Hand-over after Tuesday's visit. The customer packs construction kits for a large toy company that reopens the price every year. They want a design whose cost can still come down later without changing the model. It is a middle-priced toy: cost matters a lot, but pieces that fall off would lose them the contract.

They need a remote-control building-block tank for children of 8 and over, 50,000 a year. It has two driven tracks, a driven arm in front that rolls endlessly about its own length, and a visor that the child sets by hand. The arm carries nothing. The remote and the control software are theirs.

What they asked for:
- At most 300 mm long, 155 wide and 130 high, and 600 g with cells.
- 4.5 V from AA cells, about 5 W with all drives at rated load.
- At least 0.25 m/s on a hard floor. It must climb a 10 degree board and turn on the spot on carpet.
- The arm turns at 90 rpm or more. A child will grab it, and the tracks too, and nothing may break.
- The visor has at least 10 degrees of travel, stays where it is put and never touches the arm.
- The child builds it by hand, with no wiring, and takes it apart for other models.
- Cells are changed with the tank complete, behind a cover that needs a tool. A cell put in backwards must do no harm.
- Dry rooms, dust, carpet fluff and falls from a table. EN 71-1 and EN 62115 apply.

It must fit their building system: 8.0 mm pitch, beams 7.8 thick, pin holes 4.9 with counterbores 6.2 by 0.8, studs 4.8 by 1.7, cross axles 4.7 across with 1.84 arms, and gears of module 1 at 20 degrees.

The designer's answer:

**What the tank has to push**

I budget 500 g, so 4.9 N. On a 10 degree board the slope takes 4.9 × sin 10° = 0.85 N. With 1 N allowed for friction in the tracks, that makes about 1.9 N. To spin on carpet, with a friction of 0.5, each track needs 0.5 × 4.9 × 104 / (4 × 96) = 0.7 N. The hardest case is a child holding a track or the arm while its motor runs.

**Tracks that close on an 8 mm grid**

A rubber belt is one piece and quiet, but it fits one wheelbase only, and the kit has to become other models. I choose snap-together acetal links. Nine links span a wheelbase of 13 pitches (104 mm), so a link is 11.56 mm long. Ten notches then put the hinges on an 18.7 mm radius, and 2 × 9 + 10 = 28 links close the loop exactly. A tensioner would add sliding pieces, so there is none. The hinge play leaves about 0.01 mm a link, or 0.3 mm a loop. A worn track will sag, so the case under the upper run is ramped both ways and offers no corner to catch.

All four wheels are one ABS moulding. The front ones idle on an axle in a bearing 15 mm long. A plain beam hole would let the wheel lean 0.26 / 6.2 = 2.4 degrees; this bearing allows about 1.

**Two motors side by side, three gear stages**

Separate motors and a cell box would leave the child to plug in leads, so motors, gears, cells and electronics share one closed block. The track motors are bought 130-size brushed ones, 27.3 mm long. Set back to back on one line, their faces would stand 27.3 mm from the centre plane instead of 11.5. The tank would grow by 2 × 15.8 mm to about 168 mm, over the limit. So they lie side by side and overlap across the middle.

The reduction is (37/11)³ = 38.1 to 1, in module 0.5. Stages of 38 to 10 would fit the same shafts and pull 44% more, but they would fall short of 0.25 m/s once the cells sag below about 3.9 V. Two stages would need wheels of about 68 teeth, 17 mm in radius, and the belly's inner face is only 13.2 mm below the axle. The motor gives 4.1 N mm an ampere. With 0.1 A taken off for running light and 61% efficiency, 0.36 A gives 0.26 × 4.1 × 38.1 × 0.61 = 25 N mm, which I rate at 24, and a stall at 0.91 A gives 77 N mm. At the track, 24 / 18.7 is 1.3 N a side, or 2.6 N in all, against the 1.9 N needed.

At stall the last mesh carries 77 / 9.25 = 8.3 N. On a tooth 3.5 mm wide with a form factor of 0.3, that is 8.3 / (3.5 × 0.5 × 0.3) = 16 MPa, about a quarter of the 60 or so at which acetal yields. The motor pinion is nylon. The compound gears run on 2 mm steel pins, and the output gear turns directly in the case.

**An arm that will be grabbed**

A third motor with the same reduction drives a cross axle along the centre line. A 20-tooth gear on it turns the arm's 28-tooth ring, 24 mm above. The arm hangs about 0.22 N at 55 mm, which loads the ends of the 6 mm long journal with 2 N each. Friction is then about 0.3 × 4 × 11.2 = 13 N mm, against 24 × 1.4 × 0.9 = 30 available. Reach costs friction, so I stop at 112 mm from the turntable's back face. Five more pitches would also break the length limit.

A current limit alone would protect the motor, but not the gears when a child twists the arm by hand. So the gear is loose on its axle and driven through six sprung acetal fingers. They should slip at about 55 N mm, between the 24 of running and the 77 of stall. For that, gaps of 2.4 mm leave them about 3.3 mm wide near their roots. With gaps of 1.6 mm they would be 4.1 mm wide and slip at 70, which the motor can't reach once the cells are below about 4.1 V.

On a hard floor the tracks skid long before they pull 77 / 18.7 = 4.1 N a side. If one is held, a shunt lets the controller cut the motor after 2 s over 0.6 A, which the customer's software must do, and a resettable fuse backs it up.

**Cells in the belly**

Above the motors the cells would lie under the head, which would have to come off to change them. End to end they would be 3 × 50.5 = 152 mm long, in a block of 102. They lie side by side in the belly. The door reaches 23.2 mm from the centre plane and the tracks begin at 29, so it opens with the tank complete. It has two tabs and a captive M2.5 screw in a brass insert. Guards let a cell's pip reach the plus contact but not its flat end, and a reverse-cell transistor stands behind them. The contacts are stamped phosphor bronze, nickel plated.

**Frame, head and visor**

Beams pinned to the block carry the idlers, nose and head. They are ABS, which is stiff and moulds closely enough for friction fits. Pins and axles are acetal, which springs and slides. A pin's slit lands are 4.98 mm in a 4.9 mm hole, and a cross axle is 0.02 mm tight in one slot only, so both should go in and out by hand.

The visor turns on the sprung middle land of a pin between the two top beams. A second pin stops it downward and its heel stops it upward. The skins are thin mouldings on pins, and should come off before they crack.

**No wire across a joint**

Every lead stays inside the block. No two plugs have the same series and number of poles, so none can be swapped. Leads that cross the block snap into a comb on the motor frame, clear of the gears.

**66 moulded shapes at 50,000 kits**

Even a piece used once runs to 50,000 a year, and the track links to 2.8 million, so every plastic piece that we make is injection moulded. That asks for draft (0.6 degrees on most faces), hollow undersides and holes cored from both faces. Repeated pieces keep the count down: one short pin serves the whole tank. Still, 66 shapes are a lot of tooling, and the left and right skins each need their own. Cheaper later years must come from paid-off and shared moulds.

**Order of building**

At the factory the left shell lies open. It takes the left gears, the frame with both track motors, the right gears, the tray, the arm's train and the board. The right shell closes it with five screws.

The child fits the cells, then the track frames and wheels, rails and nose, arm drive, neck and head, arm, visor and face, tracks, and last the skins. Only the cells need service.

**Check against the brief**

- Size: met, about 261 × 136 × 115 mm over blade, fenders and head.
- Mass: met if the 500 g budget holds, against 600 allowed; the pieces are to be added up, then weighed.
- Supply: met, 4.5 V × 3 × 0.36 A = 4.9 W, plus a little for the electronics.
- Speed: met by calculation. The motor's 9500 rpm is 250 at the sprocket, and friction takes about 50 of that, so fresh cells give 10 × 11.56 mm × 200 rpm = 0.39 m/s. Part-used cells at 3.3 V, or 1.1 V each, still give 250 × 3.3 / 4.5 − 50 = 133 rpm, or 0.26 m/s. Below about 3.2 V it falls short. The customer must say down to what voltage the speeds of tank and arm have to hold, and the 50 rpm, a guess, is to be measured.
- Slope: met for force. Grip needs a friction of tan 10° = 0.18, and acetal on smooth wood gives little more. To be tested. If it slips, the links' 4.9 mm holes need rubber plugs, which aren't in the model yet.
- Turning on carpet: met by calculation, 1.3 N a track against 0.7 and about 0.5 of friction in the track. That is close, but the 0.6 A that the controller allows gives 2.5 N.
- Arm speed: met by calculation, 200 × 20 / 28 = 143 rpm on fresh cells with the arm running free. At the full 30 N mm it falls to about 120. Running free at 3.3 V, it still makes 133 × 20 / 28 = 95.
- Grabbing: missed on the tracks, whose gears are unprotected. Nothing slips when a child drags a track by hand. Each sprocket's drive must get a slipping clutch too; its torque and the room for it have to be worked out, and it adds pieces and cost. The arm is to be tested; its clutch's slip will drift as its nylon gear takes up moisture. The clutch guards only against twisting: what the turntable's two small hooks bear when the arm is pulled or bent has to be worked out.
- Visor: 12 degrees of travel, met. As drawn it clears the arm by nearly 3 mm at its lowest; the turntable's play and the give of the stop have yet to be taken off. Holding its setting is to be tested.
- Hand building, no wiring, reuse: met by layout; how hard the pieces push on, and how well they stay on, is to be tested with children.
- Cells: changed in place with a tool, met. Reversed cells: to be tested.
- Building system: met in the sizes.
- Dust, falls, EN 71-1 and EN 62115: to be tested. Nothing is sealed.
- Cost: not costed, so neither the price nor how far it can fall later is shown. Moulds, moulding times, bought parts and packing have to be priced before release.

Weak spots that stay open: acetal turns directly in ABS at the output gears, the idlers and the arm's axle, and will wear; a running test must show whether they need bushes. The visor's pins may yield at about 20 N on a wing held against its stop, and a child can push that hard. Some hidden ribs have sharp inside corners, which must be rounded before the moulds are cut, and the moulds of the shells and rear fenders have steep shut-offs.

**Open points**

The model that follows doesn't have these yet, and they hold up the release:
- Track clutches: without them a tug can strip the gears.
- Visor stop: it must sit farther from the pivot, or the pins must be stronger.
- Hidden ribs: their sharp inside corners must be rounded.

design.py (build123d, millimetres) builds the pieces and their assembly, and ends with product, the parts list, where each made piece names the folder of its shop programs. Its other words: bodies: what moves as one, the first standing still; joins: how the copies of a body hold; joints: a tree, each at 0 in the pose drawn; holds_by: the pair that keeps a setting, or hand, or load; stops: copies that meet at the end of a range; couples: gears, screws, belts and cables; rolls: how it runs on the floor; cables: drawn only; order: each copy with the way it comes from, and how far; show: about six seconds of the product at work; along: threaded on before the wire is fixed; yearly: how many are made in a year; spec: the ratings, loads, sizes and flows of such a product; drives: what moves each axis; tools: tool points with their payload. Part 1 of 3:

FILE: design.py
"""Remote-control building-block tank: two driven link tracks, a driven roll arm and a visor set by hand."""

import math
from collections import defaultdict
from functools import cache

from build123d import *


# The building system: 8 mm pin-and-beam grid with 4.8 mm studs. Its friction fits need brick moulds, tuned to 0.01 on pins, studs and their holes
GRID, THICK, WIDE = 8, 7.8, 7.4  # hole pitch; a beam along and across its holes
HOLE, HOLE_LAND, COUNTERBORE, COUNTERBORE_DEEP = 4.9, 2.8, 6.2, 0.8
PIN, PIN_GRIP, PIN_BORE, PIN_LIP, PIN_COLLAR = 4.8, 4.98, 3.1, 5.5, 6  # a pin's sprung lands are 0.08 tight in a hole's waist
SLIT, SLIT_DEEP, MID_SLIT = 1.4, 6, 6.4
AXLE, AXLE_ARM, CROSS_SLOTS = 4.7, 1.84, (1.82, 1.86)  # an axle is 0.02 tight in one slot of a cross hole and free in the other, so a child can push it in and pull it out
STUD, STUD_HIGH, CLUTCH, SOCKET_DEEP = 4.8, 1.7, 4.78, 2  # a stud is 0.02 tight in its socket
TUBE_BORE = 4.7  # under a wide plate
PLATE, BRICK, ROOF = 3.2, 9.6, 1
RIM, RECESS, SEAM, FLUTE = 0.6, 0.6, 0.3, 1.9  # a beam's sunk face between rim and rings; a seam line; a flute's corner from the axis
DRAFT = 0.6
LEAN = math.tan(math.radians(DRAFT))

# Tracks
WHEELBASE, TRACK_Y, TRACK_WIDE = 13 * GRID, 6 * GRID, 38
NOTCHES, RUN_LINKS = 10, 9
LINK_PITCH = WHEELBASE / RUN_LINKS
PITCH_R = LINK_PITCH / 2 / math.sin(math.pi / NOTCHES)
SHOE_UNDER, SHOE_TOP, LINK_HIGH, CLEAT = 3.4, 4.4, 6, 1.2  # from the hinge line
HINGE_D, HINGE_BORE, CHEEK_R = 2.4, 2.6, 2.2
EYE_X = LINK_PITCH - 0.09  # the hinge's play lies on the side that isn't pulled, so a loop has 0.3 of slack; it is drawn taut
INNER_CHEEK, OUTER_CHEEK, PEG_END, PEG_RAMP = (2.2, 3.5), (3.7, 4.8), 4.3, 1.6
GUSSET, GUSSET_THICK = (12, 0.4), 0.8  # how far out and how far down it braces the shoe
DRUM_R, DRUM_WALL, DRUM_WIDE, FLANGE_R, FLANGE_WIDE, NOTCH_FLARE, DISC_R, WEB = 16.2, 1.3, 16, 20, 3.6, 32, 11.9, 1.6
AXLE_Z = PITCH_R + LINK_HIGH
IDLER_ARM, IDLER_RIB, ARM_WALL = (21.5, 43), 7.2, 1.4  # the idler beam's pocket, and how far its ribs stand from its middle
IDLER_BORE, IDLER_SPAN = 4.85, (COUNTERBORE_DEEP - THICK / 2, GRID + THICK / 2)  # the wheel can cock by 1 degree at most

# Turntable and arm, x from the turntable's back face
ARM_Z, TABLE_X = 5 * GRID, 15.5 * GRID
TABLE_TEETH, CLUTCH_TEETH, TEETH_FROM, TEETH_TO = 28, 20, 0.3, 6
JOURNAL_R, CUP_DEEP, NECK_R, NECK_TO = 11.2, 6.7, 12.6, 8.1
HOOK_R, BARB_R, BARB_TO, HOOK_WIDE = 2.9, 3.5, 1.7, 3
DETENT_R, DETENT_D, DETENT_DEEP, DETENT_LONG, CLUTCH_WEB = 7, 2, 0.55, 3, 1.2  # the clutch slips at 0.055 N m either way
FINGERS, FINGER_THICK, FINGER_GAP, FINGER_SPLAY, FINGER_SPAN, HUB_FLANGE = 6, 1.3, 2.4, 3.5, (1.6, 14), 1.5
TIP_THICK, TENON = 1.6, 6
FAIRING_ROWS = [(1.5, 3.4, 7.6), (8, 3.7, 6.6), (14, 3.4, 4.4), (20, 2.4, 1.4)]  # x, half width, height

# Skin: v is the distance from the centre plane, z counts from the rear axle
FENDER_SEAM, FENDER_SKIN, FENDER_EDGE, FENDER_BLEND, FENDER_BLEND_Z = 7.5 * GRID, 1.5, 67.9, 4, 33.4
FENDER_CROWN = [(26, 43.8), (48, 41.6), (70, 35.4)]  # v, z
REAR_FENDER = [(0, 28), (84.5, 28), (84.5, 36), (68, 57), (30, 65), (14, FENDER_EDGE), (0, FENDER_EDGE)]  # distance from the seam, v
FRONT_FENDER = [(0, 28), (53, 28), (53, 32), (40, 47), (31, 64), (14, FENDER_EDGE), (0, FENDER_EDGE)]
FENDER_RIB, FENDER_RIB_END = (28.2, 29.7), (2, 39.5)  # under the skin's inner edge: its two v; how far short of the tip it ends, and its z there
PANEL_SKIN, PANEL_HOLES, PANEL_Z = 1.5, (7 * GRID, 10 * GRID), 10 * GRID
PANEL_ROWS = {-22: [(28, 57), (29, 63), (27, 68), (23, 70.5), (12, 71.5)],  # x: (v, z) from the hem to the ridge
              54: [(29.5, 57), (30.5, 66), (27, 76), (21, 81.5), (12, 84)],
              112: [(29.5, 57), (30.5, 66), (27, 76), (21, 82), (12, 84.5)]}
PANEL_SIDE = [(-13, 60.3), (47, 60.3), (50, 61.6), (103, 60.3), (106, 65), (99, 74), (95, 81), (86, 88), (-8, 88), (-16, 64)]  # x, z
PANEL_RIDGE = [(-30, 24), (52, 15), (120, 15)]  # x, v of the inner edge
VISOR_TILT, VISOR_RANGE, VISOR_HEEL = 7, (-6, 6), (-GRID, -0.7)  # it goes from stop to stop, 3 clear of the turning arm at its lowest
WING_PLAN = [(1, 4.1), (42, 4.1), (37, 15), (4, 20), (2, 10)]  # from the spine's first hole, v
WING_UNDER, WING_TOP, WING_DROOP = 3.2, 4.8, {0: 5, 20: 0, 43: 0}  # x: how far the outer edge hangs down
FLANK_STUDS, FLANK_Y = 14, 2.5 * GRID

# Power block, x and z from the rear axle
WALL, BACK, FRONT, BELLY, SHOULDER, DECK, TOP = 1.8, -13, 89, -15, 20.1, 40, 60
CASE_STEPS = {FLANK_Y: [(BACK, BELLY), (FRONT, BELLY), (FRONT, TOP), (BACK, TOP)],  # half width: outline
              27.9: [(BACK, BELLY), (FRONT, BELLY), (FRONT, SHOULDER), (36, SHOULDER), (36, DECK), (BACK, DECK)],
              35.9: [(BACK, BELLY), (44.2, BELLY), (44.2, 11), (19, 19), (-3, 19), (BACK, 11)]}  # inside the track: ramped both ways under its upper run
CASE_HALF = max(CASE_STEPS)
SIDE_SOCKETS = [(3, 4, -1), (4, 4, -1), (5, 4, -1), (7, 3, 1), (9, 3, 1)]  # on the grid
TOP_SOCKETS, CASE_STUDS, CASE_EARS = (6, 10), (0, 2, 4, 7, 9), (6, 10)
CASE_SCREWS = [(-6, 33), (49, 53), (81, 53), (64, 13), (11, -10.5)]
SCREW, SCREW_LONG, SCREW_PILOT, SCREW_CLEAR, SCREW_WELL, SCREW_SEAT = 2.2, 9.5, 1.7, 2.5, 4.6, 3
# Gear trains: three stages of 37 to 11, module 0.5; places along the shafts count from the centre plane
MODULE, PINION, WHEEL, SHIFT = 0.5, 11, 37, 0.4
THINNED, PINION_THINNED, ROOT_FLARE = 0.16, 0.08, 0.1  # of a module: backlash, and what a tooth's foot gains on each side
STAGE, CENTRES = WHEEL / PINION, MODULE * (PINION + WHEEL) / 2
WHEEL_WIDE, PINION_WIDE, OUTPUT_WIDE, END_PLAY = 2.5, 4.5, 3.5, 0.2
MOTOR_FACE, FIRST_GEAR, SECOND_GEAR, OUTPUT_GEAR, GEAR_END = 11.5, 18, 22, 25.2, 29
SHAFT, SHAFT_LONG, SHAFT_SHORT, SHAFT_END, SHAFT_ROOM, STUB, STUB_BOSS_R, HUB, BOSS_R = 2, 20, 12, 33, 0.6, 3.1, 2.4, 7.2, 1.85
TRAIN_ANGLES, MOTOR_ANGLES = (37, 53), {-1: 143, 1: 37}  # output to second to first gear; first gear to motor
ARM_TRAIN_X, ARM_OUTPUT_Z, ARM_SHAFT_END = 7 * GRID, 2 * GRID, 87.8
MOTOR_D, MOTOR_FLATS, MOTOR_CAN, MOTOR_LONG, MOTOR_NOSE, MOTOR_SHAFT, MOTOR_TAB, TAB_OUT = 20, 15, 25, 27.3, 6, 9.5, 3, 6.6  # 130 size
ROTOR_LONG, MOTOR_GRIP, NOSE_PLAY, CRUSH_R, MOTOR_STOP = 38, 0.04, 0.02, 0.8, 3.3  # ribs grip each can; the stop behind it stands beside the shaft's end
CLIP_Z, CLIP_PITCH, CLIP_EYE, CLIP_MOUTH = 38, 3, 1.5, 1  # three leads snap into a comb on the motor frame
# Cells: IEC R6 (AA)
CELL_D, CELL_LONG, CELL_PITCH, CELL_X, CELL_Z = 14.3, 50.3, 15.2, 57.3, -5.4
TRAY_LONG, TRAY_WIDE, TRAY_WALL, TRAY_RIM, TRAY_TOP, TRAY_FLANGE = 56, 45.8, 1.5, -12.9, 3.5, 25.9
DOOR_FROM, DOOR_TO, DOOR_HALF, DOOR_SCREW_X, DOOR_SEAT, DOOR_TOP = 18, 83.5, 23.2, 23, -12.7, -11.3
RIB, DOOR_RIBS, DOOR_TAB = 1.2, (5, 3), (3.4, 1.4)  # ribs' heights between and beside the cells; a tab's length and thickness
GUARD_LONG, GUARD_GAP, GUARD_Z, MARK, MARK_IN, SCOOP, SCOOP_Z = 4.05, 6.4, -8, (5, 1.2), 11, (6.5, 21.5), -6
DOOR_SCREW, DOOR_SCREW_LONG, DOOR_WELL, INSERT_D, INSERT_LONG, KEEPER_D, KEEPER = 2.5, 6, 5.6, 3.5, 4, 6, 0.5  # ISO 7045, kept in the door by a washer
INSERT_PILOT, INSERT_WELL = 3.1, 1.6  # the hole as moulded, and its depth beyond the insert, where the melt goes that the knurl pushes out
LEAF, LEAF_WIDE, LEAF_R, LEAF_ANGLES, LEAF_FREE, LEAF_RUNS = 0.5, 5, 1, (91, 35), 5, (20, 8.2, 3)  # 3.3 N on a cell, 1.2 on the shortest; a free plus leaf stays 0.3 behind its guards
PAD_BACK, PAD_WIDE, CONTACT_PEG, PEG_BACK, STAKE_R, STAKE_HIGH = 11, 8, 2.4, 14, 1.8, 0.7
LUG_WIDE, LUG_LONG, LUG_HOLE, LUG_Z = 3.4, 4.5, 1.2, 4.2  # an end contact's solder tag
# Receiver board, parts downward; its places count from its rear edge
BOARD_X, BOARD_Z, BOARD_LONG, BOARD_WIDE, BOARD_THICK = -10.8, 55.6, 56, 36, 1.6
SOCKETS = {"cells": (10, 13), "right": (21.5, 13), "left": (31, 13), "arm": (42, 13)}
PH, XH = (2, 3.9, 4.5, 6, 8), (2.5, 4.9, 5.75, 7, 9.8)  # JST headers: pitch, length beyond the end poles, wide, high, and high with the plug
PLUGS = {"cells": (XH, 2), "right": (PH, 2), "left": (PH, 3), "arm": (PH, 4)}  # series and poles: no two are alike, and the last two poles are wired
WIRE = 1.2  # 24 AWG
SWITCH_AT, SWITCH_PITCH, SWITCH_HIGH, SWITCH_THROW, LAMP_AT = (3.5, 0), 3, 5, 3, (3, -9.5)

X, Y, Z = Vector(1, 0, 0), Vector(0, 1, 0), Vector(0, 0, 1)
ON_FLOOR = (Align.CENTER, Align.CENTER, Align.MIN)


def polar(radius, degrees):
    return Vector(radius, 0).rotate(Axis.Z, degrees)


SECOND_AT = polar(CENTRES, TRAIN_ANGLES[0])
FIRST_AT = SECOND_AT + polar(CENTRES, TRAIN_ANGLES[1])
MOTOR_AT = {side: FIRST_AT + polar(CENTRES, angle) for side, angle in MOTOR_ANGLES.items()}
ARM_SECOND_Z, ARM_FIRST_Z = ARM_OUTPUT_Z + CENTRES, ARM_OUTPUT_Z + 2 * CENTRES  # the motor lies in line with the second gear
ARM_SETBACK = 2.6  # room for the bulkhead between motor and second gear
ARM_MOTOR_X = ARM_TRAIN_X + MOTOR_FACE - ARM_SETBACK


# Features that many pieces share

def block(x, y, z, mode=Mode.ADD):
    """A box between three pairs of coordinates."""
    with Locations((sum(x) / 2, sum(y) / 2, sum(z) / 2)):
        Box(abs(x[1] - x[0]), abs(y[1] - y[0]), abs(z[1] - z[0]), mode=mode)


def outline(points, plane=Plane.XY, radius=0, grow=0):
    with BuildSketch(plane) as sketch:
        clockwise = sum(a[0] * b[1] - a[1] * b[0] for a, b in zip(points, [*points[1:], points[0]])) < 0
        Polygon(*(points[::-1] if clockwise else points), align=None)
        if grow:
            offset(amount=grow, kind=Kind.INTERSECTION)
        if radius:
            fillet(sketch.vertices(), radius)
    return sketch.sketch


def oblong(x, y, plane=Plane.XY, radius=0, grow=0):
    return outline([(x[0], y[0]), (x[1], y[0]), (x[1], y[1]), (x[0], y[1])], plane, radius, grow)


def turned(*points):
    """A solid of revolution about z through (radius, z)."""
    with BuildPart() as part:
        revolve(outline(points, Plane.XZ), Axis.Z)
    return part.part


def post(radius, root, tip, draft=DRAFT):
    """A drafted round post or core pin along z, of that radius at its tip."""
    return turned((0, root), (radius + math.tan(math.radians(draft)) * abs(tip - root), root), (radius, tip), (0, tip))


def place_at(shape, places, mode=Mode.ADD):
    with Locations(*places):
        add(shape, mode=mode)


@cache
def pin_hole(beyond=0.1):
    """The system's hole: a waist that grips the pin, drafted to a counterbore in each face."""
    seat, face = THICK / 2 - COUNTERBORE_DEEP, THICK / 2 + beyond
    half = [(HOLE / 2 + 0.03, seat), (COUNTERBORE / 2, seat), (COUNTERBORE / 2 + 2 * LEAN * (face - seat), face), (0, face)]
    return turned((HOLE / 2, 0), *half, *[(r, -z) for r, z in half[::-1]])


@cache
def blind_pin_hole():
    """The same hole where one core pin makes it: counterbored at +z, and the pin's lip catches behind its far end."""
    seat = THICK / 2 - COUNTERBORE_DEEP
    return turned((0, -GRID / 2), (HOLE / 2, -GRID / 2), (HOLE / 2, HOLE_LAND - GRID / 2), (HOLE / 2 + 0.045, seat), (COUNTERBORE / 2, seat), (COUNTERBORE / 2, GRID / 2), (0, GRID / 2))


def cross(across, arms, plane=Plane.XY, grow=0):
    with BuildSketch(plane) as sketch:
        Rectangle(across + grow, arms[0] + grow)
        Rectangle(arms[1] + grow, across + grow)
    return sketch.sketch


@cache
def cross_hole(long=THICK):
    """A cross hole about z = 0 that grips in its middle and widens to both mouths."""
    with BuildPart() as part:
        extrude(cross(HOLE, CROSS_SLOTS), HOLE_LAND / 2, both=True)
        run = (long - HOLE_LAND) / 2 + 0.1
        for way in (-1, 1):
            extrude(cross(HOLE, CROSS_SLOTS, Plane((0, 0, way * (long / 2 + 0.1)), X, -way * Z), 2 * run * LEAN), run, taper=DRAFT)
    return part.part


@cache
def cross_socket(deep):
    """A blind cross hole, down from z = 0, that grips near its floor."""
    with BuildPart() as part:
        run = deep - HOLE_LAND
        extrude(cross(HOLE, CROSS_SLOTS, Plane((0, 0, 0), X, -Z), 2 * run * LEAN), run, taper=DRAFT)
        extrude(cross(HOLE, CROSS_SLOTS, Plane.XY.offset(-deep)), HOLE_LAND)
    return part.part


def studs(places):
    with Locations(*places):
        Cylinder(STUD / 2, STUD_HIGH, align=ON_FLOOR)


def involute(module, count, shift=0, plane=Plane.XY):
    """A spur gear's outline, 20 degrees, with a tooth on +x."""
    press, pitch = math.radians(20), module * count / 2
    base, tip, root = pitch * math.cos(press), pitch + module * (1 + shift * (0.75 if shift > 0 else 1)), pitch - module * (1.25 - shift)
    roll = lambda angle: math.tan(angle) - angle
    half = lambda r: math.degrees((math.pi / 2 + 2 * shift * math.tan(press) - (PINION_THINNED if shift > 0 else THINNED)) / count + roll(press) - roll(math.acos(min(1, base / r))))
    start, flare = max(root, base), math.degrees(ROOT_FLARE * module / root) * (root < base)
    flank = (start, (start + tip) / 2, tip)
    edges = []
    for k in range(count):
        at = lambda r, way, n=k: polar(r, 360 * n / count + way * half(r))
        edges += [Edge.make_three_point_arc(*(at(r, way) for r in flank)) for way in (-1, 1)]
        foot = lambda way, n=k: at(root, way, n).rotate(Axis.Z, way * flare)
        edges += [Edge.make_line(at(tip, -1), at(tip, 1)), Edge.make_line(foot(1), foot(-1, k + 1))]
        if root < base:
            edges += [Edge.make_line(foot(way), at(base, way)) for way in (-1, 1)]
    return plane * Face(Wire(edges))


# Beams and connectors: holes along z, the first at the origin

def row(count):
    return [(k * GRID, 0) for k in range(count)]


def beam_outline(*legs):
    with BuildSketch() as sketch:
        for start, end in legs:
            middle = (Vector(start) + Vector(end)) / 2
            SlotCenterPoint(middle, end, WIDE)
    return sketch.sketch


def pocket(radius, deep):
    """A drafted pocket that reaches so deep to either side of its mouth."""
    return turned((0, -deep), (radius, -deep), (radius + 2 * LEAN * deep, 0), (radius, deep), (0, deep))


@cache
def web_recess():
    """What is sunk in a beam's face between two holes: all but the rims and the holes' rings, and two deeper pockets."""
    with BuildPart() as part:
        mouth, floor, half = THICK / 2 + 0.1, THICK / 2 - RECESS, (GRID - WIDE / 2) / 2
        extrude(oblong((-half, half), (RIM - WIDE / 2, WIDE / 2 - RIM), Plane((0, 0, mouth), X, -Z)), mouth - floor, taper=2)
        place_at(post(COUNTERBORE / 2 + RIM, floor, mouth, 2), [(way * GRID / 2, 0) for way in (-1, 1)], Mode.SUBTRACT)
        place_at(post(0.62, THICK / 2, THICK / 2 - 2), [(0, way * 2.1) for way in (-1, 1)])
    return part.part


def core_outs(holes):
    """Both faces are sunk between neighbouring holes."""
    holes = [Vector(hole) for hole in holes]
    place_at(web_recess(), [Plane((a + b) / 2, b - a, face * Z) for a, b in zip(holes, holes[1:]) for face in (-1, 1)], Mode.SUBTRACT)


def beam(count):
    with BuildPart() as part:
        extrude(beam_outline(((0, 0), row(count)[-1])), THICK / 2, both=True, taper=DRAFT)
        place_at(pin_hole(), row(count), Mode.SUBTRACT)
        core_outs(row(count))
    return part.part


def eye():
    return turned((0, -THICK / 2), (WIDE / 2 - LEAN * THICK / 2, -THICK / 2), (WIDE / 2, 0), (WIDE / 2 - LEAN * THICK / 2, THICK / 2), (0, THICK / 2))


def make_spacer():
    with BuildPart() as part:
        add(eye())
        add(pin_hole(), mode=Mode.SUBTRACT)
    return part.part


def make_beam_2():
    return beam(2)


def make_beam_3():
    return beam(3)


def make_beam_5():
    return beam(5)


def make_beam_7():
    return beam(7)


def make_beam_9():
    return beam(9)


def make_beam_11():
    """Two studs on its edge carry the face."""
    seats = [x for x, _ in row(11)[7:9]]
    with BuildPart() as part:
        add(beam(11))
        extrude(oblong((seats[0] - THICK / 2, seats[1] + THICK / 2), (WIDE / 2 - 0.3, THICK / 2)), THICK / 2 - 0.3, both=True, taper=DRAFT)
        studs([Plane((x, THICK / 2 - 0.05, 0), X, Y) for x in seats])
    return part.part


def make_idler_beam():
    """Three pin holes, then a ribbed arm to a bearing that reaches two beams far, up to the wheel's hub."""
    bearing, (seat, end) = (6 * GRID, 0), IDLER_SPAN
    waist = [(IDLER_BORE / 2, (seat + end + way * HOLE_LAND) / 2) for way in (-1, 1)]
    mouth_r = IDLER_BORE / 2 + LEAN * (end - seat - HOLE_LAND) / 2
    with BuildPart() as part:
        extrude(beam_outline(((0, 0), bearing)), THICK / 2, both=True, taper=DRAFT)
        extrude(beam_outline(((IDLER_ARM[0] + WIDE / 2 - ARM_WALL, 0), bearing)), IDLER_RIB, taper=DRAFT)
        place_at(post(WIDE / 2 - 0.2, IDLER_RIB, end), [bearing])
        for face in (IDLER_RIB, -THICK / 2):
            mouth = Plane((0, 0, face), X, -face * Z)
            extrude(oblong(IDLER_ARM, (ARM_WALL - WIDE / 2, WIDE / 2 - ARM_WALL), mouth, 2), abs(face) - ARM_WALL / 2, taper=DRAFT, mode=Mode.SUBTRACT)
        place_at(pin_hole(), row(3), Mode.SUBTRACT)
        core_outs(row(3))
        bore = turned((0, -GRID / 2), (COUNTERBORE / 2, -GRID / 2), (COUNTERBORE / 2, seat), (mouth_r, seat), *waist, (mouth_r, end - 0.3), (mouth_r + 0.3, end), (0, end))
        place_at(bore, [bearing], Mode.SUBTRACT)
    return part.part


L_HOLES = row(5)[::-1] + [(0, GRID), (0, 2 * GRID)]


def make_l_beam():
    """Five holes along x and three along y, with the corner at the origin."""
    with BuildPart() as part:
        for end in (L_HOLES[0], L_HOLES[-1]):
            extrude(beam_outline(((0, 0), end)), THICK / 2, both=True, taper=DRAFT)
        place_at(pin_hole(), L_HOLES, Mode.SUBTRACT)
        core_outs(L_HOLES)
    return part.part


def make_t_beam():
    """Three holes along y, and a stem of two more along x."""
    bar, stem = [(0, k * GRID) for k in (-1, 0, 1)], row(3)
    with BuildPart() as part:
        for leg in (bar, stem):
            extrude(beam_outline((leg[0], leg[-1])), THICK / 2, both=True, taper=DRAFT)
        place_at(pin_hole(), bar + stem[1:], Mode.SUBTRACT)
        for leg in (bar, stem):
            core_outs(leg)
    return part.part


def make_cross_link():
    """A cross hole at the origin and a pin hole beside it."""
    with BuildPart() as part:
        extrude(beam_outline(row(2)), THICK / 2, both=True, taper=DRAFT)
        add(cross_hole(), mode=Mode.SUBTRACT)
        place_at(pocket(COUNTERBORE / 2, RECESS), [(0, 0, face * THICK / 2) for face in (-1, 1)], Mode.SUBTRACT)
        place_at(pin_hole(), row(2)[1:], Mode.SUBTRACT)
        core_outs(row(2))
    return part.part


def make_eye_connector():
    """A pin hole along z, and a cross socket that opens toward +x."""
    mouth = Plane.YZ.offset(GRID + THICK / 2)
    with BuildPart() as part:
        add(eye())
        with BuildSketch(mouth):
            Circle(WIDE / 2 - 0.1)
        extrude(amount=-(GRID + THICK / 2 - 1.5))
        add(pin_hole(), mode=Mode.SUBTRACT)
        place_at(cross_socket(GRID), [mouth], Mode.SUBTRACT)
    return part.part


def sleeve(count):
    """A fluted bush with a cross hole."""
    half = (count * GRID - 0.2) / 2
    with BuildPart() as part:
        add(turned((0, -half), (WIDE / 2 - LEAN * half, -half), (WIDE / 2, 0), (WIDE / 2 - LEAN * half, half), (0, half)))
        for way in (-1, 1):
            place_at(post(1, way * half, 0), [polar(WIDE / 2 + 0.2, 45 + 90 * k) for k in range(4)], Mode.SUBTRACT)
        add(cross_hole(2 * half), mode=Mode.SUBTRACT)
    return part.part


def make_bush():
    return sleeve(1)


def make_axle_joiner():
    return sleeve(2)


def stud_beam(count):
    """A square-ended beam with a stud over each hole, toward +y."""
    with BuildPart() as part:
        extrude(oblong((-THICK / 2, (count - 1) * GRID + THICK / 2), (-WIDE / 2, THICK / 2)), THICK / 2, both=True, taper=DRAFT)
        studs([Plane((x, THICK / 2 - 0.05, 0), X, Y) for x, _ in row(count)])
        place_at(pin_hole(), row(count), Mode.SUBTRACT)
        if count > 1:
            core_outs(row(count))
    return part.part


def make_stud_beam_1():
    return stud_beam(1)


def make_stud_beam_4():
    return stud_beam(4)


# Pins and axles: along z, centred

def grip(at):
    """The land that is tight in the middle of a beam's hole."""
    return [(PIN / 2, at - 1.7), (PIN_GRIP / 2, at - 1.3), (PIN_GRIP / 2, at + 1.3), (PIN / 2, at + 1.7)]


def pin_end(end):
    """The outline of a pin through one beam, toward z = end."""
    way = int(math.copysign(1, end))
    return [*grip(end - way * THICK / 2)[::way], (PIN / 2, end - way * 0.4), (PIN / 2 - 0.3, end), (0, end)]


def pin_bore(floor, end):
    return post(PIN_BORE / 2 - LEAN * abs(end - floor), end, floor)


def slit(start, end):
    block((-PIN, PIN), (-SLIT / 2, SLIT / 2), (start, end), Mode.SUBTRACT)


def spring_end(floor, end):
    """Two crescent lips on a bored and slit end: they close to the shank's size, and are ramped to go in and to come out by hand."""
    way, r = math.copysign(1, end), PIN / 2
    lip = turned((0, end - way), (r - 0.55, end - way), (r, end - way * 0.48), (r - 0.45, end), (0, end))
    place_at(lip, [(0, side * (PIN_LIP - PIN) / 2) for side in (-1, 1)])
    add(pin_bore(floor, end), mode=Mode.SUBTRACT)
    slit(end - way * SLIT_DEEP, end)


COLLAR = [(PIN / 2, -0.8), (PIN_COLLAR / 2, -0.8), (PIN_COLLAR / 2, 0.8), (PIN / 2, 0.8)]
SHORT_END, LONG_END = GRID - 0.1, 1.5 * GRID - 0.1
STUB_PIN_FLOOR, AXLE_PIN_FLOOR = 3.4, -1.2


def make_short_pin():
    with BuildPart() as part:
        add(turned(*pin_end(-SHORT_END)[::-1], *COLLAR, *pin_end(SHORT_END)))
        for way in (-1, 1):
            spring_end(0, way * SHORT_END)
    return part.part


def make_long_pin():
    """Three beams long: the lips hold the outer two, and a slit land the middle one."""
    with BuildPart() as part:
        add(turned(*pin_end(-LONG_END)[::-1], *grip(0), *pin_end(LONG_END)))
        for way in (-1, 1):
            spring_end(0, way * LONG_END)
        slit(-MID_SLIT / 2, MID_SLIT / 2)
    return part.part


def make_stub_pin():
    """Two beams of pin below a fluted bush."""
    with BuildPart() as part:
        add(turned(*pin_end(-LONG_END)[::-1], *grip(0), (PIN / 2, GRID / 2), (WIDE / 2 - 0.1, GRID / 2), (WIDE / 2 - 0.1, GRID / 2 + 1.5), (WIDE / 2 - 0.4, GRID / 2 + 2),
                   (WIDE / 2 - 0.4, LONG_END - 2), (WIDE / 2 - 0.1, LONG_END - 1.5), (WIDE / 2 - 0.1, LONG_END), (0, LONG_END)))
        spring_end(STUB_PIN_FLOOR, -LONG_END)
        slit(-MID_SLIT / 2, MID_SLIT / 2)
        place_at(cross_socket(GRID - 1), [(0, 0, LONG_END)], Mode.SUBTRACT)
        with GridLocations(2 * FLUTE + GRID, 2 * FLUTE + GRID, 2, 2), Locations((0, 0, GRID / 2 + 2)):
            Box(GRID, GRID, LONG_END - GRID / 2 - 4, align=ON_FLOOR, mode=Mode.SUBTRACT)
    return part.part


def axle_shank(start, end):
    with BuildPart() as part:
        extrude(cross(AXLE + 1, (AXLE_ARM, AXLE_ARM), Plane.XY.offset(start)), end - start)
        add(turned((0, start), (AXLE / 2 - 0.5, start), (AXLE / 2, start + 0.5), (AXLE / 2, end - 0.5), (AXLE / 2 - 0.5, end), (0, end)), mode=Mode.INTERSECT)
    return part.part


def make_axle_pin():
    """Pin below, axle above."""
    with BuildPart() as part:
        add(turned(*pin_end(-SHORT_END)[::-1], *COLLAR[:2], (PIN_COLLAR / 2, 0.1), (0, 0.1)))
        spring_end(AXLE_PIN_FLOOR, -SHORT_END)
        add(axle_shank(-0.5, SHORT_END))
    return part.part


def axle(count):
    return axle_shank(0.1 - count * GRID / 2, count * GRID / 2 - 0.1)


def make_axle_2():
    return axle(2)


def make_axle_3():
    return axle(3)


def make_axle_4():
    return axle(4)


def make_axle_5():
    return axle(5)


def make_axle_7():
    return axle(7)


def make_stop_axle():
    """Three long, with a head that runs in a counterbore."""
    with BuildPart() as part:
        add(axle(3))
        with Locations((0, 0, -LONG_END - 0.2)):
            Cylinder(PIN_COLLAR / 2 - 0.1, COUNTERBORE_DEEP + 0.1, align=ON_FLOOR)
    return part.part


# Studded pieces: they stand on z = 0, with the first stud place at the origin

def stud_places(long, wide):
    return [(i * GRID, j * GRID) for i in range(long) for j in range(wide)]


def footprint(long, wide, across=THICK, plane=Plane.XY):
    return oblong((-across / 2, (long - 1) * GRID + across / 2), (-across / 2, (wide - 1) * GRID + across / 2), plane)


def brick(long, wide, high):
    """Hollow below: a stud is gripped between the walls and the pins or tubes."""
    between = [((i + 0.5) * GRID, (wide - 1) * GRID / 2) for i in range(long - 1)]
    grip_r = (GRID * math.sqrt(wide) - CLUTCH) / 2
    with BuildPart() as part:
        extrude(footprint(long, wide), high, taper=DRAFT)
        extrude(footprint(long, wide, CLUTCH), SOCKET_DEEP, mode=Mode.SUBTRACT)
        if high > PLATE:
            extrude(footprint(long, wide, CLUTCH, Plane.XY.offset(SOCKET_DEEP)), high - SOCKET_DEEP - 1.2, taper=DRAFT, mode=Mode.SUBTRACT)
            place_at(post(grip_r, high - 1, SOCKET_DEEP), between)
        if between:
            with BuildSketch():
                with Locations(between):
                    Circle(grip_r)
                    if wide > 1:
                        Circle(TUBE_BORE / 2, mode=Mode.SUBTRACT)
            extrude(amount=SOCKET_DEEP)
        studs([(x, y, high) for x, y in stud_places(long, wide)])
    return part.part


def make_plate_1x1():
    return brick(1, 1, PLATE)


def make_plate_1x2():
    return brick(2, 1, PLATE)


def make_plate_1x5():
    return brick(5, 1, PLATE)


def make_plate_1x14():
    return brick(FLANK_STUDS, 1, PLATE)


def make_plate_2x14():
    return brick(FLANK_STUDS, 2, PLATE)


def make_cross_brick():
    return brick(3, 1, GRID)


def slope(long, wide, high, lip, step=0):
    """A curved slope that falls toward +x; its high end may stand on a plate, a step up."""
    back, nose = -THICK / 2, (long - 1) * GRID + THICK / 2

    def under_curve(drop):
        with BuildPart() as solid:
            with BuildSketch(Plane.XZ):
                with BuildLine():
                    TangentArc((back, high - drop), (nose, lip - drop), tangent=(1, 0))
                    Polyline((nose, lip - drop), (nose, -1), (back, -1), (back, high - drop))
                make_face()
            extrude(amount=wide * GRID, both=True)
        return solid.part

    with BuildPart() as sockets:
        for x, y in stud_places(long, wide):
            floor = Plane.XY.offset(step * (x == 0))
            for lift, run, draft in ((0, SOCKET_DEEP, 0), (SOCKET_DEEP, high, DRAFT)):
                extrude(oblong((x - CLUTCH / 2, x + CLUTCH / 2), (y - CLUTCH / 2, y + CLUTCH / 2), floor.offset(lift)), run, taper=draft)
        add(under_curve(ROOF), mode=Mode.INTERSECT)
    with BuildPart() as part:
        extrude(footprint(long, wide), high + 1, taper=DRAFT)
        add(under_curve(0), mode=Mode.INTERSECT)
        if step:
            extrude(oblong((-GRID, GRID / 2 + 0.1), (-GRID, wide * GRID)), step, taper=DRAFT, mode=Mode.SUBTRACT)
        add(sockets.part, mode=Mode.SUBTRACT)
    return part.part


def make_slope_1x1():
    return slope(1, 1, 5.6, 1.6)


def make_slope_2x1():
    return slope(2, 1, 6.7, 1.9, PLATE)


def make_slope_2x2():
    return slope(2, 2, 6.7, 1.9, PLATE)


def make_slope_3x1():
    return slope(3, 1, BRICK, 1.9)


def make_cheek_brick():
    """A cube with two upright seams in each side."""
    with BuildPart() as part:
        add(brick(1, 1, GRID))
        with GridLocations(GRID / 3, THICK, 2, 2):
            Box(SEAM, 2 * SEAM, GRID, align=ON_FLOOR, mode=Mode.SUBTRACT)
    return part.part


# Track

def make_track_link():
    """Hinge bar at the origin, eyes one pitch along x, cleats toward +z."""
    half, window = TRACK_WIDE / 2, CHEEK_R + 0.3
    holes = [(LINK_PITCH / 2 + 0.1, way * GRID) for way in (-1, 1)]

    def cheek(ring_x, end_x, y):
        with BuildSketch(Plane.XZ.offset(-y)) as sketch:
            with Locations((ring_x, 0)):
                Circle(CHEEK_R)
            inner = ring_x + math.copysign(window if ring_x == 0 else 0.2, end_x - ring_x)
            add(outline([(ring_x, -CHEEK_R), (end_x, -CHEEK_R), (end_x, SHOE_UNDER), (inner, SHOE_UNDER), (ring_x, CHEEK_R)]))
            with Locations((LINK_PITCH / 2, -PITCH_R * math.cos(math.pi / NOTCHES))):
                Circle(DRUM_R + 0.25, mode=Mode.SUBTRACT)
        return sketch.sketch

    with BuildPart() as part:
        block((0.2, LINK_PITCH - 0.2), (-half, half), (SHOE_UNDER, SHOE_TOP))
        for k in (1, 3, 5):
            ends = [(half, SHOE_TOP), (half - 1.6, LINK_HIGH)]
            extrude(outline(ends + [(-y, z) for y, z in ends[::-1]], Plane.YZ.offset(k * LINK_PITCH / 6)), CLEAT / 2, both=True)
        block((window, 0.7 * LINK_PITCH), (-GRID, GRID), (SHOE_TOP, LINK_HIGH), Mode.SUBTRACT)
        with BuildSketch(Plane.XY.offset(SHOE_TOP)):
            with Locations(holes):
                Circle(HOLE / 2 + 0.9)
            with Locations((LINK_PITCH / 2, 0)):
                Circle(1.7)
        extrude(amount=LINK_HIGH - SHOE_TOP - 0.1)
        with Locations([(x, y, SHOE_TOP) for x, y in holes]):
            Cylinder(HOLE / 2, 2 * LINK_HIGH, mode=Mode.SUBTRACT)
        block((-1, window + 0.1), (-OUTER_CHEEK[1] - 0.4, OUTER_CHEEK[1] + 0.4), (0, LINK_HIGH), Mode.SUBTRACT)
        for way in (-1, 1):
            for (start, end), ring_x, end_x in ((INNER_CHEEK, 0, LINK_PITCH - window - 0.1), (OUTER_CHEEK, LINK_PITCH, window + 0.1)):
                extrude(cheek(ring_x, end_x, way * start), end - start, dir=way * Y)
            block((window + 0.1, LINK_PITCH - window - 0.1), (way * INNER_CHEEK[1], way * OUTER_CHEEK[0]), (-1, SHOE_UNDER))
            gusset = [(way * OUTER_CHEEK[0], SHOE_UNDER), (way * OUTER_CHEEK[1], GUSSET[1]), (way * GUSSET[0], SHOE_UNDER)]
            extrude(outline(gusset, Plane.YZ.offset(window + 0.1)), GUSSET_THICK, dir=X)
        with BuildPart():  # the pegs are ramped on the side that goes in first, and square on the side that pulls
            with Locations(Plane.XZ):
                Cylinder(HINGE_D / 2, 2 * PEG_END)
            ramp = [(-HINGE_D / 2 - 0.1, INNER_CHEEK[1] + 0.05), (PEG_RAMP - HINGE_D / 2, PEG_END), (HINGE_D, PEG_END)]
            extrude(outline(ramp + [(x, -y) for x, y in ramp[::-1]]), HINGE_D, both=True, mode=Mode.INTERSECT)
        with Locations(Plane((EYE_X, 0, 0), X, Y)):
            Cylinder(HINGE_BORE / 2, 2 * OUTER_CHEEK[1], mode=Mode.SUBTRACT)
    return part.part


def make_sprocket():
    """About z, with a notch on +y."""
    w, rim, lean = DRUM_WIDE / 2, DRUM_R - DRUM_WALL, LEAN * DRUM_WIDE / 2
    half = [(0, THICK / 2), (DISC_R, THICK / 2), (DISC_R + lean, WEB / 2), (rim - lean, WEB / 2), (rim, w), (DRUM_R - lean, w), (DRUM_R, FLANGE_WIDE / 2), (FLANGE_R - 0.5, FLANGE_WIDE / 2), (FLANGE_R, FLANGE_WIDE / 2 - 0.5)]
    seat = HINGE_D / 2 + 0.15
    flank = polar(seat, -NOTCH_FLARE)
    mouth, holes = flank + polar(4, 90 - NOTCH_FLARE), [polar(GRID, 60 * k) for k in range(6)]
    with BuildPart() as part:
        add(turned(*half, *[(r, -z) for r, z in half[::-1]]))
        with BuildSketch():
            with Locations([Rot(0, 0, 360 * k / NOTCHES) * Pos(0, PITCH_R) for k in range(NOTCHES)]):
                Circle(seat)
                add(outline([(flank.X, flank.Y), (mouth.X, mouth.Y), (-mouth.X, mouth.Y), (-flank.X, flank.Y)]))
        extrude(amount=FLANGE_WIDE, both=True, mode=Mode.SUBTRACT)
        add(cross_hole(), mode=Mode.SUBTRACT)
        for way in (-1, 1):  # each hole stands in a raised ring
            with BuildSketch(Plane((0, 0, way * (THICK / 2 - RECESS)), X, way * Z)):
                Circle(DISC_R + 1)
                with Locations([(0, 0), *holes]):
                    Circle(COUNTERBORE / 2 + RIM, mode=Mode.SUBTRACT)
            extrude(amount=2 * RECESS, mode=Mode.SUBTRACT)
        place_at(pin_hole(), holes, Mode.SUBTRACT)
        place_at(pocket(0.85, 2.5), [polar(9.8, 30 + 60 * k) + Z * way * THICK / 2 for k in range(6) for way in (-1, 1)], Mode.SUBTRACT)
    return part.part


# Turntable and arm: x forward, the arm's axis through the origin

BASE_HOLES = [(-GRID / 2, k * GRID, GRID) for k in (-1, 0, 1)]


def make_turntable_base():
    """The journal that the ring turns on, with a three-hole lug behind its top."""
    lug = Plane((0, 0, 0), Y, -X)
    with BuildPart() as lug_part:
        extrude(oblong((-GRID - WIDE / 2, GRID + WIDE / 2), (-GRID - THICK / 2, -GRID + THICK / 2), lug), GRID, taper=DRAFT)
        extrude(oblong((-GRID / 2 - WIDE / 2, GRID), (-GRID - WIDE / 2 - 0.1, GRID + WIDE / 2 + 0.1), radius=WIDE / 2), 2 * GRID, mode=Mode.INTERSECT)
    end, bore = CUP_DEEP - 0.2, HOOK_R + 0.15
    with BuildPart() as part:
        place_at(turned((BARB_R + 0.3, 0), (JOURNAL_R, 0), (JOURNAL_R - LEAN * end, end), (JOURNAL_R - 1.3, end), (JOURNAL_R - 1.4, 1.5), (5.1, 1.5), (5, 4),
                        (bore + 0.5, 4), (bore, 3.5), (bore, BARB_TO + 0.15), (BARB_R + 0.3, BARB_TO + 0.15)), [Plane.YZ])
        add(lug_part.part)
        place_at(pin_hole(), BASE_HOLES, Mode.SUBTRACT)
    return part.part


RING_HOLES = [(1.5 * GRID, k * GRID) for k in (-1, 0, 1)]


def ring_channels():
    """The gap between the ring's lugs; their inner counterbores run out forward."""
    with BuildPart() as part:
        extrude(oblong((-GRID / 2 - 0.2, GRID / 2 + 0.2), (-3 * GRID, 3 * GRID), Plane.YZ.offset(2 * GRID + 1)), NECK_TO - 2 * GRID - 1, taper=DRAFT)
        for x, z in RING_HOLES:
            block((x - COUNTERBORE / 2, 3 * GRID), (-GRID / 2 - 0.9, GRID / 2 + 0.9), (z - COUNTERBORE / 2 + 0.3, z + COUNTERBORE / 2 - 0.3))
    return part.part


def make_turntable_ring():
    """The toothed half: a cup with two hooks inside and two three-hole lugs in front."""
    with BuildPart() as hooks:
        place_at(turned((HOOK_R - 1.1, CUP_DEEP), (HOOK_R, CUP_DEEP), (HOOK_R, BARB_TO), (BARB_R, BARB_TO), (BARB_R, BARB_TO - 0.3), (HOOK_R - 0.1, 0.4), (HOOK_R - 1, 0.4)), [Plane.YZ])
        extrude(oblong((-HOOK_WIDE / 2, HOOK_WIDE / 2), (-GRID, GRID), Plane.YZ.offset(CUP_DEEP)), -CUP_DEEP, taper=DRAFT, mode=Mode.INTERSECT)
    with BuildPart() as part:
        extrude(involute(1, TABLE_TEETH, plane=Plane.YZ.offset(TEETH_FROM)), TEETH_TO - TEETH_FROM, dir=X)
        with BuildSketch(Plane.YZ.offset(TEETH_TO)):
            Circle(NECK_R)
        extrude(amount=NECK_TO - TEETH_TO)
        place_at(post(JOURNAL_R + 0.15, 0, CUP_DEEP), [Plane.YZ], Mode.SUBTRACT)
        add(hooks.part)
        add(hook_windows(), mode=Mode.SUBTRACT)
        for way in (-1, 1):
            face = Plane((0, way * (GRID - THICK / 2), 0), X, way * Y)
            extrude(oblong((NECK_TO - 0.1, 1.5 * GRID + THICK / 2), (-GRID - THICK / 2, GRID + THICK / 2), face, radius=WIDE / 2), THICK, taper=DRAFT)
            place_at(blind_pin_hole(), [Plane((x, way * GRID, z), X, way * Y) for x, z in RING_HOLES], Mode.SUBTRACT)
        add(ring_channels(), mode=Mode.SUBTRACT)
    return part.part


def hook_windows():
    """Through these the mould reaches the backs of the barbs."""
    with BuildPart() as part:
        place_at(turned((HOOK_R, BARB_TO), (HOOK_R + 1.2, BARB_TO), (HOOK_R + 1.4, NECK_TO + 0.1), (HOOK_R, NECK_TO + 0.1)), [Plane.YZ])
        block((0, GRID * 2), (-HOOK_WIDE / 2 - 0.3, HOOK_WIDE / 2 + 0.3), (-GRID, GRID), Mode.INTERSECT)
    return part.part


def detents(count):
    return [polar(DETENT_R + DETENT_DEEP - DETENT_D / 2, 360 * k / count) for k in range(count)]


def make_clutch_gear():
    """Loose on its axle; the hub's fingers drive it by the notches in its rim."""
    wide = TEETH_TO - TEETH_FROM
    with BuildPart() as part:
        extrude(involute(1, CLUTCH_TEETH, plane=Plane.XY.rotated((0, 0, 180 / CLUTCH_TEETH))), wide, dir=Z)
        add(post(DETENT_R, wide, CLUTCH_WEB), mode=Mode.SUBTRACT)
        place_at(post(DETENT_D / 2, wide, CLUTCH_WEB), detents(2 * FINGERS), Mode.SUBTRACT)
        add(post(WIDE / 2 - 0.1, CLUTCH_WEB, wide))
        Cylinder(HOLE / 2, 2 * wide, mode=Mode.SUBTRACT)
    return part.part


SLEEVE_SPAN = (TEETH_TO - TEETH_FROM + END_PLAY, FINGER_SPAN[1] + HUB_FLANGE)


def finger_cone(end, inset=0):
    """The outside of the clutch's fingers from their tips to z = end, or the form that far inside it."""
    splay = math.tan(math.radians(FINGER_SPLAY)) * (end - FINGER_SPAN[0])
    return post(DETENT_R - 0.25 - inset - splay, FINGER_SPAN[0], end, FINGER_SPLAY)


def make_clutch_hub():
    """A sleeve keyed to the axle; from its flange spring fingers reach back into the gear, each with a ridge. z as for the gear."""
    (tips, root), (back, nose) = FINGER_SPAN, SLEEVE_SPAN
    with BuildPart() as gap:
        extrude(oblong((WIDE / 2, GRID), (-FINGER_GAP / 2, FINGER_GAP / 2), Plane.XY.offset(tips), grow=LEAN * (root - tips)), root - tips, taper=DRAFT)
    with BuildPart() as part:
        add(finger_cone(nose))
        add(finger_cone(root, FINGER_THICK), mode=Mode.SUBTRACT)
        place_at(gap.part, [Rot(0, 0, 360 * (k + 0.5) / FINGERS) for k in range(FINGERS)], Mode.SUBTRACT)
        place_at(post(DETENT_D / 2 - 0.02, tips, tips + DETENT_LONG), detents(FINGERS))
        add(post(WIDE / 2 - 0.1, root, back))
        place_at(cross_hole(nose - back), [(0, 0, (back + nose) / 2)], Mode.SUBTRACT)
    return part.part


def make_arm_yoke():
    """Three holes along y, and a fork in front with a hole along z."""
    r, top, jaw, nose = WIDE / 2, GRID + THICK / 2, GRID - THICK / 2, GRID + WIDE / 2
    with BuildPart() as part:
        extrude(outline([(-r, -top), (nose, -top), (nose, -jaw), (r + 0.4, -jaw), (r + 0.4, jaw), (nose, jaw), (nose, top), (-r, top)], Plane.XZ, 0.4), THICK / 2, both=True, taper=DRAFT)
        extrude(oblong((-3 * GRID, nose - 0.05), (-THICK / 2 - 0.05, THICK / 2 + 0.05), radius=r), 2 * GRID, both=True, mode=Mode.INTERSECT)
        place_at(pin_hole(), [Plane((0, 0, k * GRID), X, Y) for k in (-1, 0, 1)], Mode.SUBTRACT)
        place_at(blind_pin_hole(), [Plane((GRID, 0, way * GRID), X, way * Z) for way in (-1, 1)], Mode.SUBTRACT)
        for way in (-1, 1):  # the inner counterbores run out sideways
            extrude(oblong((GRID - COUNTERBORE / 2, 2 * GRID), (-jaw - COUNTERBORE_DEEP - 0.1, jaw + COUNTERBORE_DEEP + 0.1), Plane((0, way * GRID / 2, 0), X, -way * Y)), GRID / 2, taper=DRAFT, mode=Mode.SUBTRACT)
    return part.part


def stud_bar(start, end, stud_xs, solid_end=1.5):
    """A square bar, hollow from below, with studs on both sides."""
    with BuildPart() as part:
        extrude(oblong((start, end), (-THICK / 2, THICK / 2)), THICK / 2, both=True, taper=DRAFT)
        extrude(oblong((start + 1.5, end - solid_end), (-CLUTCH / 2, CLUTCH / 2), Plane.XY.offset(-THICK / 2)), THICK - 1.4, taper=DRAFT, mode=Mode.SUBTRACT)
        studs([Plane((x, way * (THICK / 2 - 0.05), 0), X, way * Y) for x in stud_xs for way in (-1, 1)])
    return part.part


def make_blade_root():
    """A T: three holes across, and a studded bar forward with two seams in its top."""
    with BuildPart() as part:
        add(stud_bar(WIDE / 2 - 0.3, 4 * GRID + THICK / 2, [k * GRID for k in (2, 3, 4)]))
        place_at(beam(3), [Pos(0, -GRID) * Rot(0, 0, 90)])
        with Locations([(k * GRID, 0, THICK / 2) for k in (2.5, 3.5)]):
            Box(SEAM, GRID, 2 * SEAM, mode=Mode.SUBTRACT)
    return part.part


CORE_NOSE = 4 * GRID + THICK / 2


def make_blade_core():
    with BuildPart() as part:
        add(stud_bar(-THICK / 2, CORE_NOSE, [x for x, _ in row(5)], TENON + 1.4))
        place_at(cross_socket(TENON + 0.2), [Plane.YZ.offset(CORE_NOSE)], Mode.SUBTRACT)
        block((-GRID, CORE_NOSE), (-SEAM / 2, SEAM / 2), (THICK / 2 - SEAM, THICK), Mode.SUBTRACT)
    return part.part


def make_blade_tip():
    """A thin tongue with a stud on each side, on a stub of cross axle."""
    with BuildPart() as tenon:
        add(axle_shank(-1, TENON))
        block((-GRID, GRID), (-GRID, GRID), (-1, 0), Mode.SUBTRACT)
    with BuildPart() as part:
        extrude(oblong((-GRID / 2 - 0.1, THICK / 2), (-TIP_THICK / 2, TIP_THICK / 2)), THICK / 2, both=True, taper=DRAFT)
        studs([Plane((0, way * (TIP_THICK / 2 - 0.05), 0), X, way * Y) for way in (-1, 1)])
        place_at(tenon.part, [Plane((-GRID / 2 - 0.05, 0, 0), Y, -X)])
    return part.part


def make_arm_fairing():
    """An eye with a falling, round-backed nose; its flat side is z = 0."""
    def section(x, half, high):
        with BuildSketch(Plane.YZ.offset(x)) as sketch:
            add(outline([(-half, 0), (half, 0), (half - 0.06 * high, high), (-half + 0.06 * high, high)]))
            fillet(sketch.vertices().group_by(Axis.Y)[-1], min(0.45 * high, 0.75 * half))
        return sketch.sketch

    with BuildPart() as part:
        loft([section(*r) for r in FAIRING_ROWS])
        add(post(WIDE / 2 - 0.05, 0, THICK))
        with BuildPart(mode=Mode.SUBTRACT):
            extrude(outline([(4.6, 0), (14, 0), (14, 2.6), (8, 5), (4.8, 5.4)], Plane.XZ), GRID, both=True)
            extrude(oblong((4, 14), (-2, 2)), THICK, taper=3, mode=Mode.INTERSECT)
        place_at(pin_hole(), [(0, 0, THICK / 2)], Mode.SUBTRACT)
    return part.part


# Skin: drawn for the right side, x and z from the rear axle

def under_crown(drop=0):
    """All that lies under the fenders' curve."""
    crown = [(-v, z - drop) for v, z in FENDER_CROWN]
    with BuildPart() as part:
        with BuildSketch(Plane.YZ.offset(FENDER_SEAM)):
            with BuildLine():
                ThreePointArc(*crown)
                Polyline(crown[-1], (crown[-1][0], 0), (crown[0][0], 0), crown[0])
            make_face()
        extrude(amount=120, both=True)
    return part.part


FENDER_BASE = 4 * GRID - THICK / 2


def fender_holes(way):
    """Two holes for the rail, and a spare one at the outer edge."""
    return [(FENDER_SEAM + way * x * GRID, -v * GRID, 4 * GRID) for x, v in ((0.5, 3), (1.5, 3), (1.5, 8))]

def fender(plan, way):
    """A crowned wing that runs from the seam along x; a sill and an upright wall carry its pin holes, and the wall runs on as a tapering rib."""
    base, at = Plane.XY.offset(FENDER_BASE), lambda x: FENDER_SEAM + way * (x + 0.1)
    hanging = Plane((0, 0, DECK + 5), X, -Z)  # ribs thin toward their lower edges
    spare, drop = fender_holes(way)[2], DECK + 5 - FENDER_BASE
    root, end = at(14), at(plan[1][0] - FENDER_RIB_END[0])
    with BuildPart() as brace:
        extrude(oblong((root, end), FENDER_RIB, hanging), drop, taper=DRAFT)
        extrude(outline([(root, FENDER_BASE), (at(15), FENDER_BASE), (end, FENDER_RIB_END[1]), (end, DECK + 5), (root, DECK + 5)], Plane.XZ), FENDER_EDGE, mode=Mode.INTERSECT)
    with BuildPart() as ribs:
        extrude(outline([(at(0), 27.8), (at(15), 27.8), (at(15), 29.7), (at(1.9), 29.7), (at(1.9), 61), (at(12), 61), (at(12), 62.8), (at(1.9), 62.8 + 0.01), (at(1.9), 66), (at(12), 66), (at(12), 67.8), (at(0), 67.8)], hanging), drop, taper=DRAFT)
        add(brace.part)
        place_at(post(WIDE / 2 + 0.3, DECK + 5, FENDER_BASE), [spare[:2]])
        add(under_crown(FENDER_SKIN / 2), mode=Mode.INTERSECT)
    with BuildPart() as part:
        extrude(outline([(at(x), -v) for x, v in plan], base, 0.6), 2 * GRID)
        add(under_crown(), mode=Mode.INTERSECT)
        add(under_crown(FENDER_SKIN), mode=Mode.SUBTRACT)
        add(ribs.part)
        with BuildSketch(Plane.YZ.offset(at(-1))):  # the edge is rounded over between the seam and the spare hole
            add(oblong((-FENDER_EDGE - 2, 0.7 * FENDER_BLEND - FENDER_EDGE), (FENDER_BLEND_Z, DECK)))
            with Locations((FENDER_BLEND - FENDER_EDGE, FENDER_BLEND_Z)):
                Circle(FENDER_BLEND, mode=Mode.SUBTRACT)
        extrude(amount=way * (GRID + 0.5), mode=Mode.SUBTRACT)
        with BuildSketch(base):
            add(beam_outline([hole[:2] for hole in fender_holes(way)[:2]]))
            add(oblong(sorted((at(GRID / 2), at(1.5 * GRID))), (-28.6, -3 * GRID)))
        extrude(amount=THICK, taper=DRAFT)
        extrude(oblong(sorted((at(0.3), at(14.7))), (-28.6, -27.4), base), FENDER_CROWN[0][1] - FENDER_BASE - 0.6, taper=DRAFT)
        core_outs(fender_holes(way)[:2])
        place_at(pin_hole(), fender_holes(way)[:2], Mode.SUBTRACT)
        place_at(pin_hole(GRID / 2), [spare], Mode.SUBTRACT)
    return part.part


def make_right_rear_fender():
    return fender(REAR_FENDER, -1)


def make_right_front_fender():
    return fender(FRONT_FENDER, 1)


def other_hand(shape):
    with BuildPart() as part:
        add(mirror(shape, Plane.XZ, mode=Mode.PRIVATE))
    return part.part


def make_left_rear_fender():
    return other_hand(make_right_rear_fender())


def make_left_front_fender():
    return other_hand(make_right_front_fender())


def panel_body(inset=0):
    """The upper panel's outer form, or the form that far inside it."""
    sections = []
    for x, points in PANEL_ROWS.items():
        points = [Vector(-v, z) for v, z in points]
        ways = [(b - a).normalized() for a, b in zip([points[0], *points], [*points[1:], points[-1]])]
        points = [p + way.cross(Z) * inset for p, way in zip(points, ways)]
        with BuildSketch(Plane.YZ.offset(x)) as sketch:
            with BuildLine():
                Spline(*points)
                Polyline(points[-1], (-GRID + inset, points[-1].Y), (-GRID + inset, 50), (points[0].X, 50), points[0])
            make_face()
        sections.append(sketch.sketch)
    with BuildPart() as part:
        loft(sections, ruled=True)
    return part.part


def inside_ridge():
    """All that lies inboard of the upper panel's ridge."""
    with BuildPart() as part:
        extrude(outline([*[(x, -v) for x, v in PANEL_RIDGE], (PANEL_RIDGE[-1][0], GRID), (PANEL_RIDGE[0][0], GRID)], Plane.XY.offset(DECK)), 8 * GRID)
    return part.part


PANEL_LUGS = [Plane((x, -2 * GRID, PANEL_Z), X, -Y) for x in PANEL_HOLES]


def panel_wells():
    """The pin holes, and the wells that lead to them through the skin."""
    with BuildPart() as part:
        place_at(pin_hole(), PANEL_LUGS)
        place_at(post(WIDE / 2 + 0.1, 3 * GRID, THICK / 2, 1.5), PANEL_LUGS)
    return part.part


def make_right_panel():
    with BuildPart() as lugs:
        place_at(post(WIDE / 2 + 1.2, 2.5 * GRID, THICK / 2 - 1.3, 1.5), PANEL_LUGS)
        place_at(post(WIDE / 2, THICK / 2, -THICK / 2, 1.5), PANEL_LUGS)
        add(panel_body(0.3), mode=Mode.INTERSECT)
    with BuildPart() as part:
        add(panel_body())
        add(panel_body(PANEL_SKIN), mode=Mode.SUBTRACT)
        extrude(outline(PANEL_SIDE, Plane.XZ, 1.5), 5 * GRID, mode=Mode.INTERSECT)
        add(inside_ridge(), mode=Mode.SUBTRACT)
        add(lugs.part)
        add(panel_wells(), mode=Mode.SUBTRACT)
    return part.part


def make_left_panel():
    return other_hand(make_right_panel())


def make_visor_spine():
    """A six-hole beam with one stud on its back. Its crank goes down to the pivot at the origin, and back to a heel that stops it upward."""
    holes = [(x, GRID) for x, _ in row(6)]
    with BuildPart() as part:
        for leg in ((holes[0], holes[-1]), ((0, 0), holes[0]), ((0, 0), VISOR_HEEL)):
            extrude(beam_outline(leg), THICK / 2, both=True, taper=DRAFT)
        place_at(pin_hole(), [VISOR_HEEL, (0, 0), *holes], Mode.SUBTRACT)
        add(turned((HOLE / 2, -2.2), (HOLE / 2 + 0.3, -2.6), (HOLE / 2 + 0.3, 2.6), (HOLE / 2, 2.2)))  # a straight land, on which the pin springs
        core_outs([(0, 0), *holes])
        studs([Plane((GRID, GRID + WIDE / 2 - 0.05, 0), X, Y)])
    return part.part


WING_HOLES = (3 * GRID, 4 * GRID)


def wing_skin():
    """The wing's sheet before it is cut to its plan: level over the lug, and curling down toward the rear corner."""
    edge, sections = max(v for _, v in WING_PLAN) + 1, []
    for x, droop in WING_DROOP.items():
        top, under = ([(-GRID / 2, z), (-(GRID / 2 + edge) / 2, z + rise / 3 - droop / 3), (-edge, z + rise - droop)] for z, rise in ((WING_TOP, -0.6), (WING_UNDER - 0.3, 0.3)))
        with BuildSketch(Plane.YZ.offset(x)) as sketch:
            with BuildLine():
                for side in (top, under):
                    Spline(*side)
                for end in (0, -1):
                    Line(top[end], under[end])
            make_face()
        sections.append(sketch.sketch)
    with BuildPart() as part:
        loft(sections, ruled=True)
    return part.part


def make_right_wing():
    """A wedge of the visor on a two-hole lug; the spine's first hole is the origin."""
    inner = Plane.XZ.offset(GRID - THICK / 2)
    with BuildPart() as part:
        extrude(outline([(x, -v) for x, v in WING_PLAN], radius=0.8), GRID, both=True)
        add(wing_skin(), mode=Mode.INTERSECT)
        with BuildSketch(inner):
            add(beam_outline([(x, 0) for x in WING_HOLES]))
            add(oblong((WING_HOLES[0] - WIDE / 2, WING_HOLES[1] + WIDE / 2), (0, WIDE / 2)))
        extrude(amount=THICK, taper=DRAFT)
        place_at(pin_hole(), [Plane((x, -GRID, 0), X, -Y) for x in WING_HOLES], Mode.SUBTRACT)
    return part.part


def make_left_wing():
    return other_hand(make_right_wing())


# Power block: the shells are drawn for the right side, their depth along -y

def across(x, z, depth=0):
    """A plane at that place whose z is the depth from the centre plane."""
    return Plane((x, -depth, z), X, -Y)


def case_body(inset=0):
    with BuildPart() as part:
        for half, points in CASE_STEPS.items():
            extrude(outline(points, Plane.XZ, grow=-inset), half - inset, taper=DRAFT)
    return part.part


def rib(x, z, start=0):
    """A drafted rib from the side wall in to that depth, where it has these sizes."""
    run = CASE_HALF - start
    with BuildPart() as part:
        extrude(oblong(x, (-z[1], -z[0]), Plane((0, -CASE_HALF, 0), X, Y), grow=run * LEAN), run, taper=DRAFT)
    return part.part


def motor_section(plane, play=0):
    """A 130 motor's can, its flats facing x."""
    with BuildSketch(plane) as sketch:
        Circle(MOTOR_D / 2 + play)
        Rectangle(MOTOR_FLATS + 2 * play, 2 * MOTOR_D, mode=Mode.INTERSECT)
    return sketch.sketch
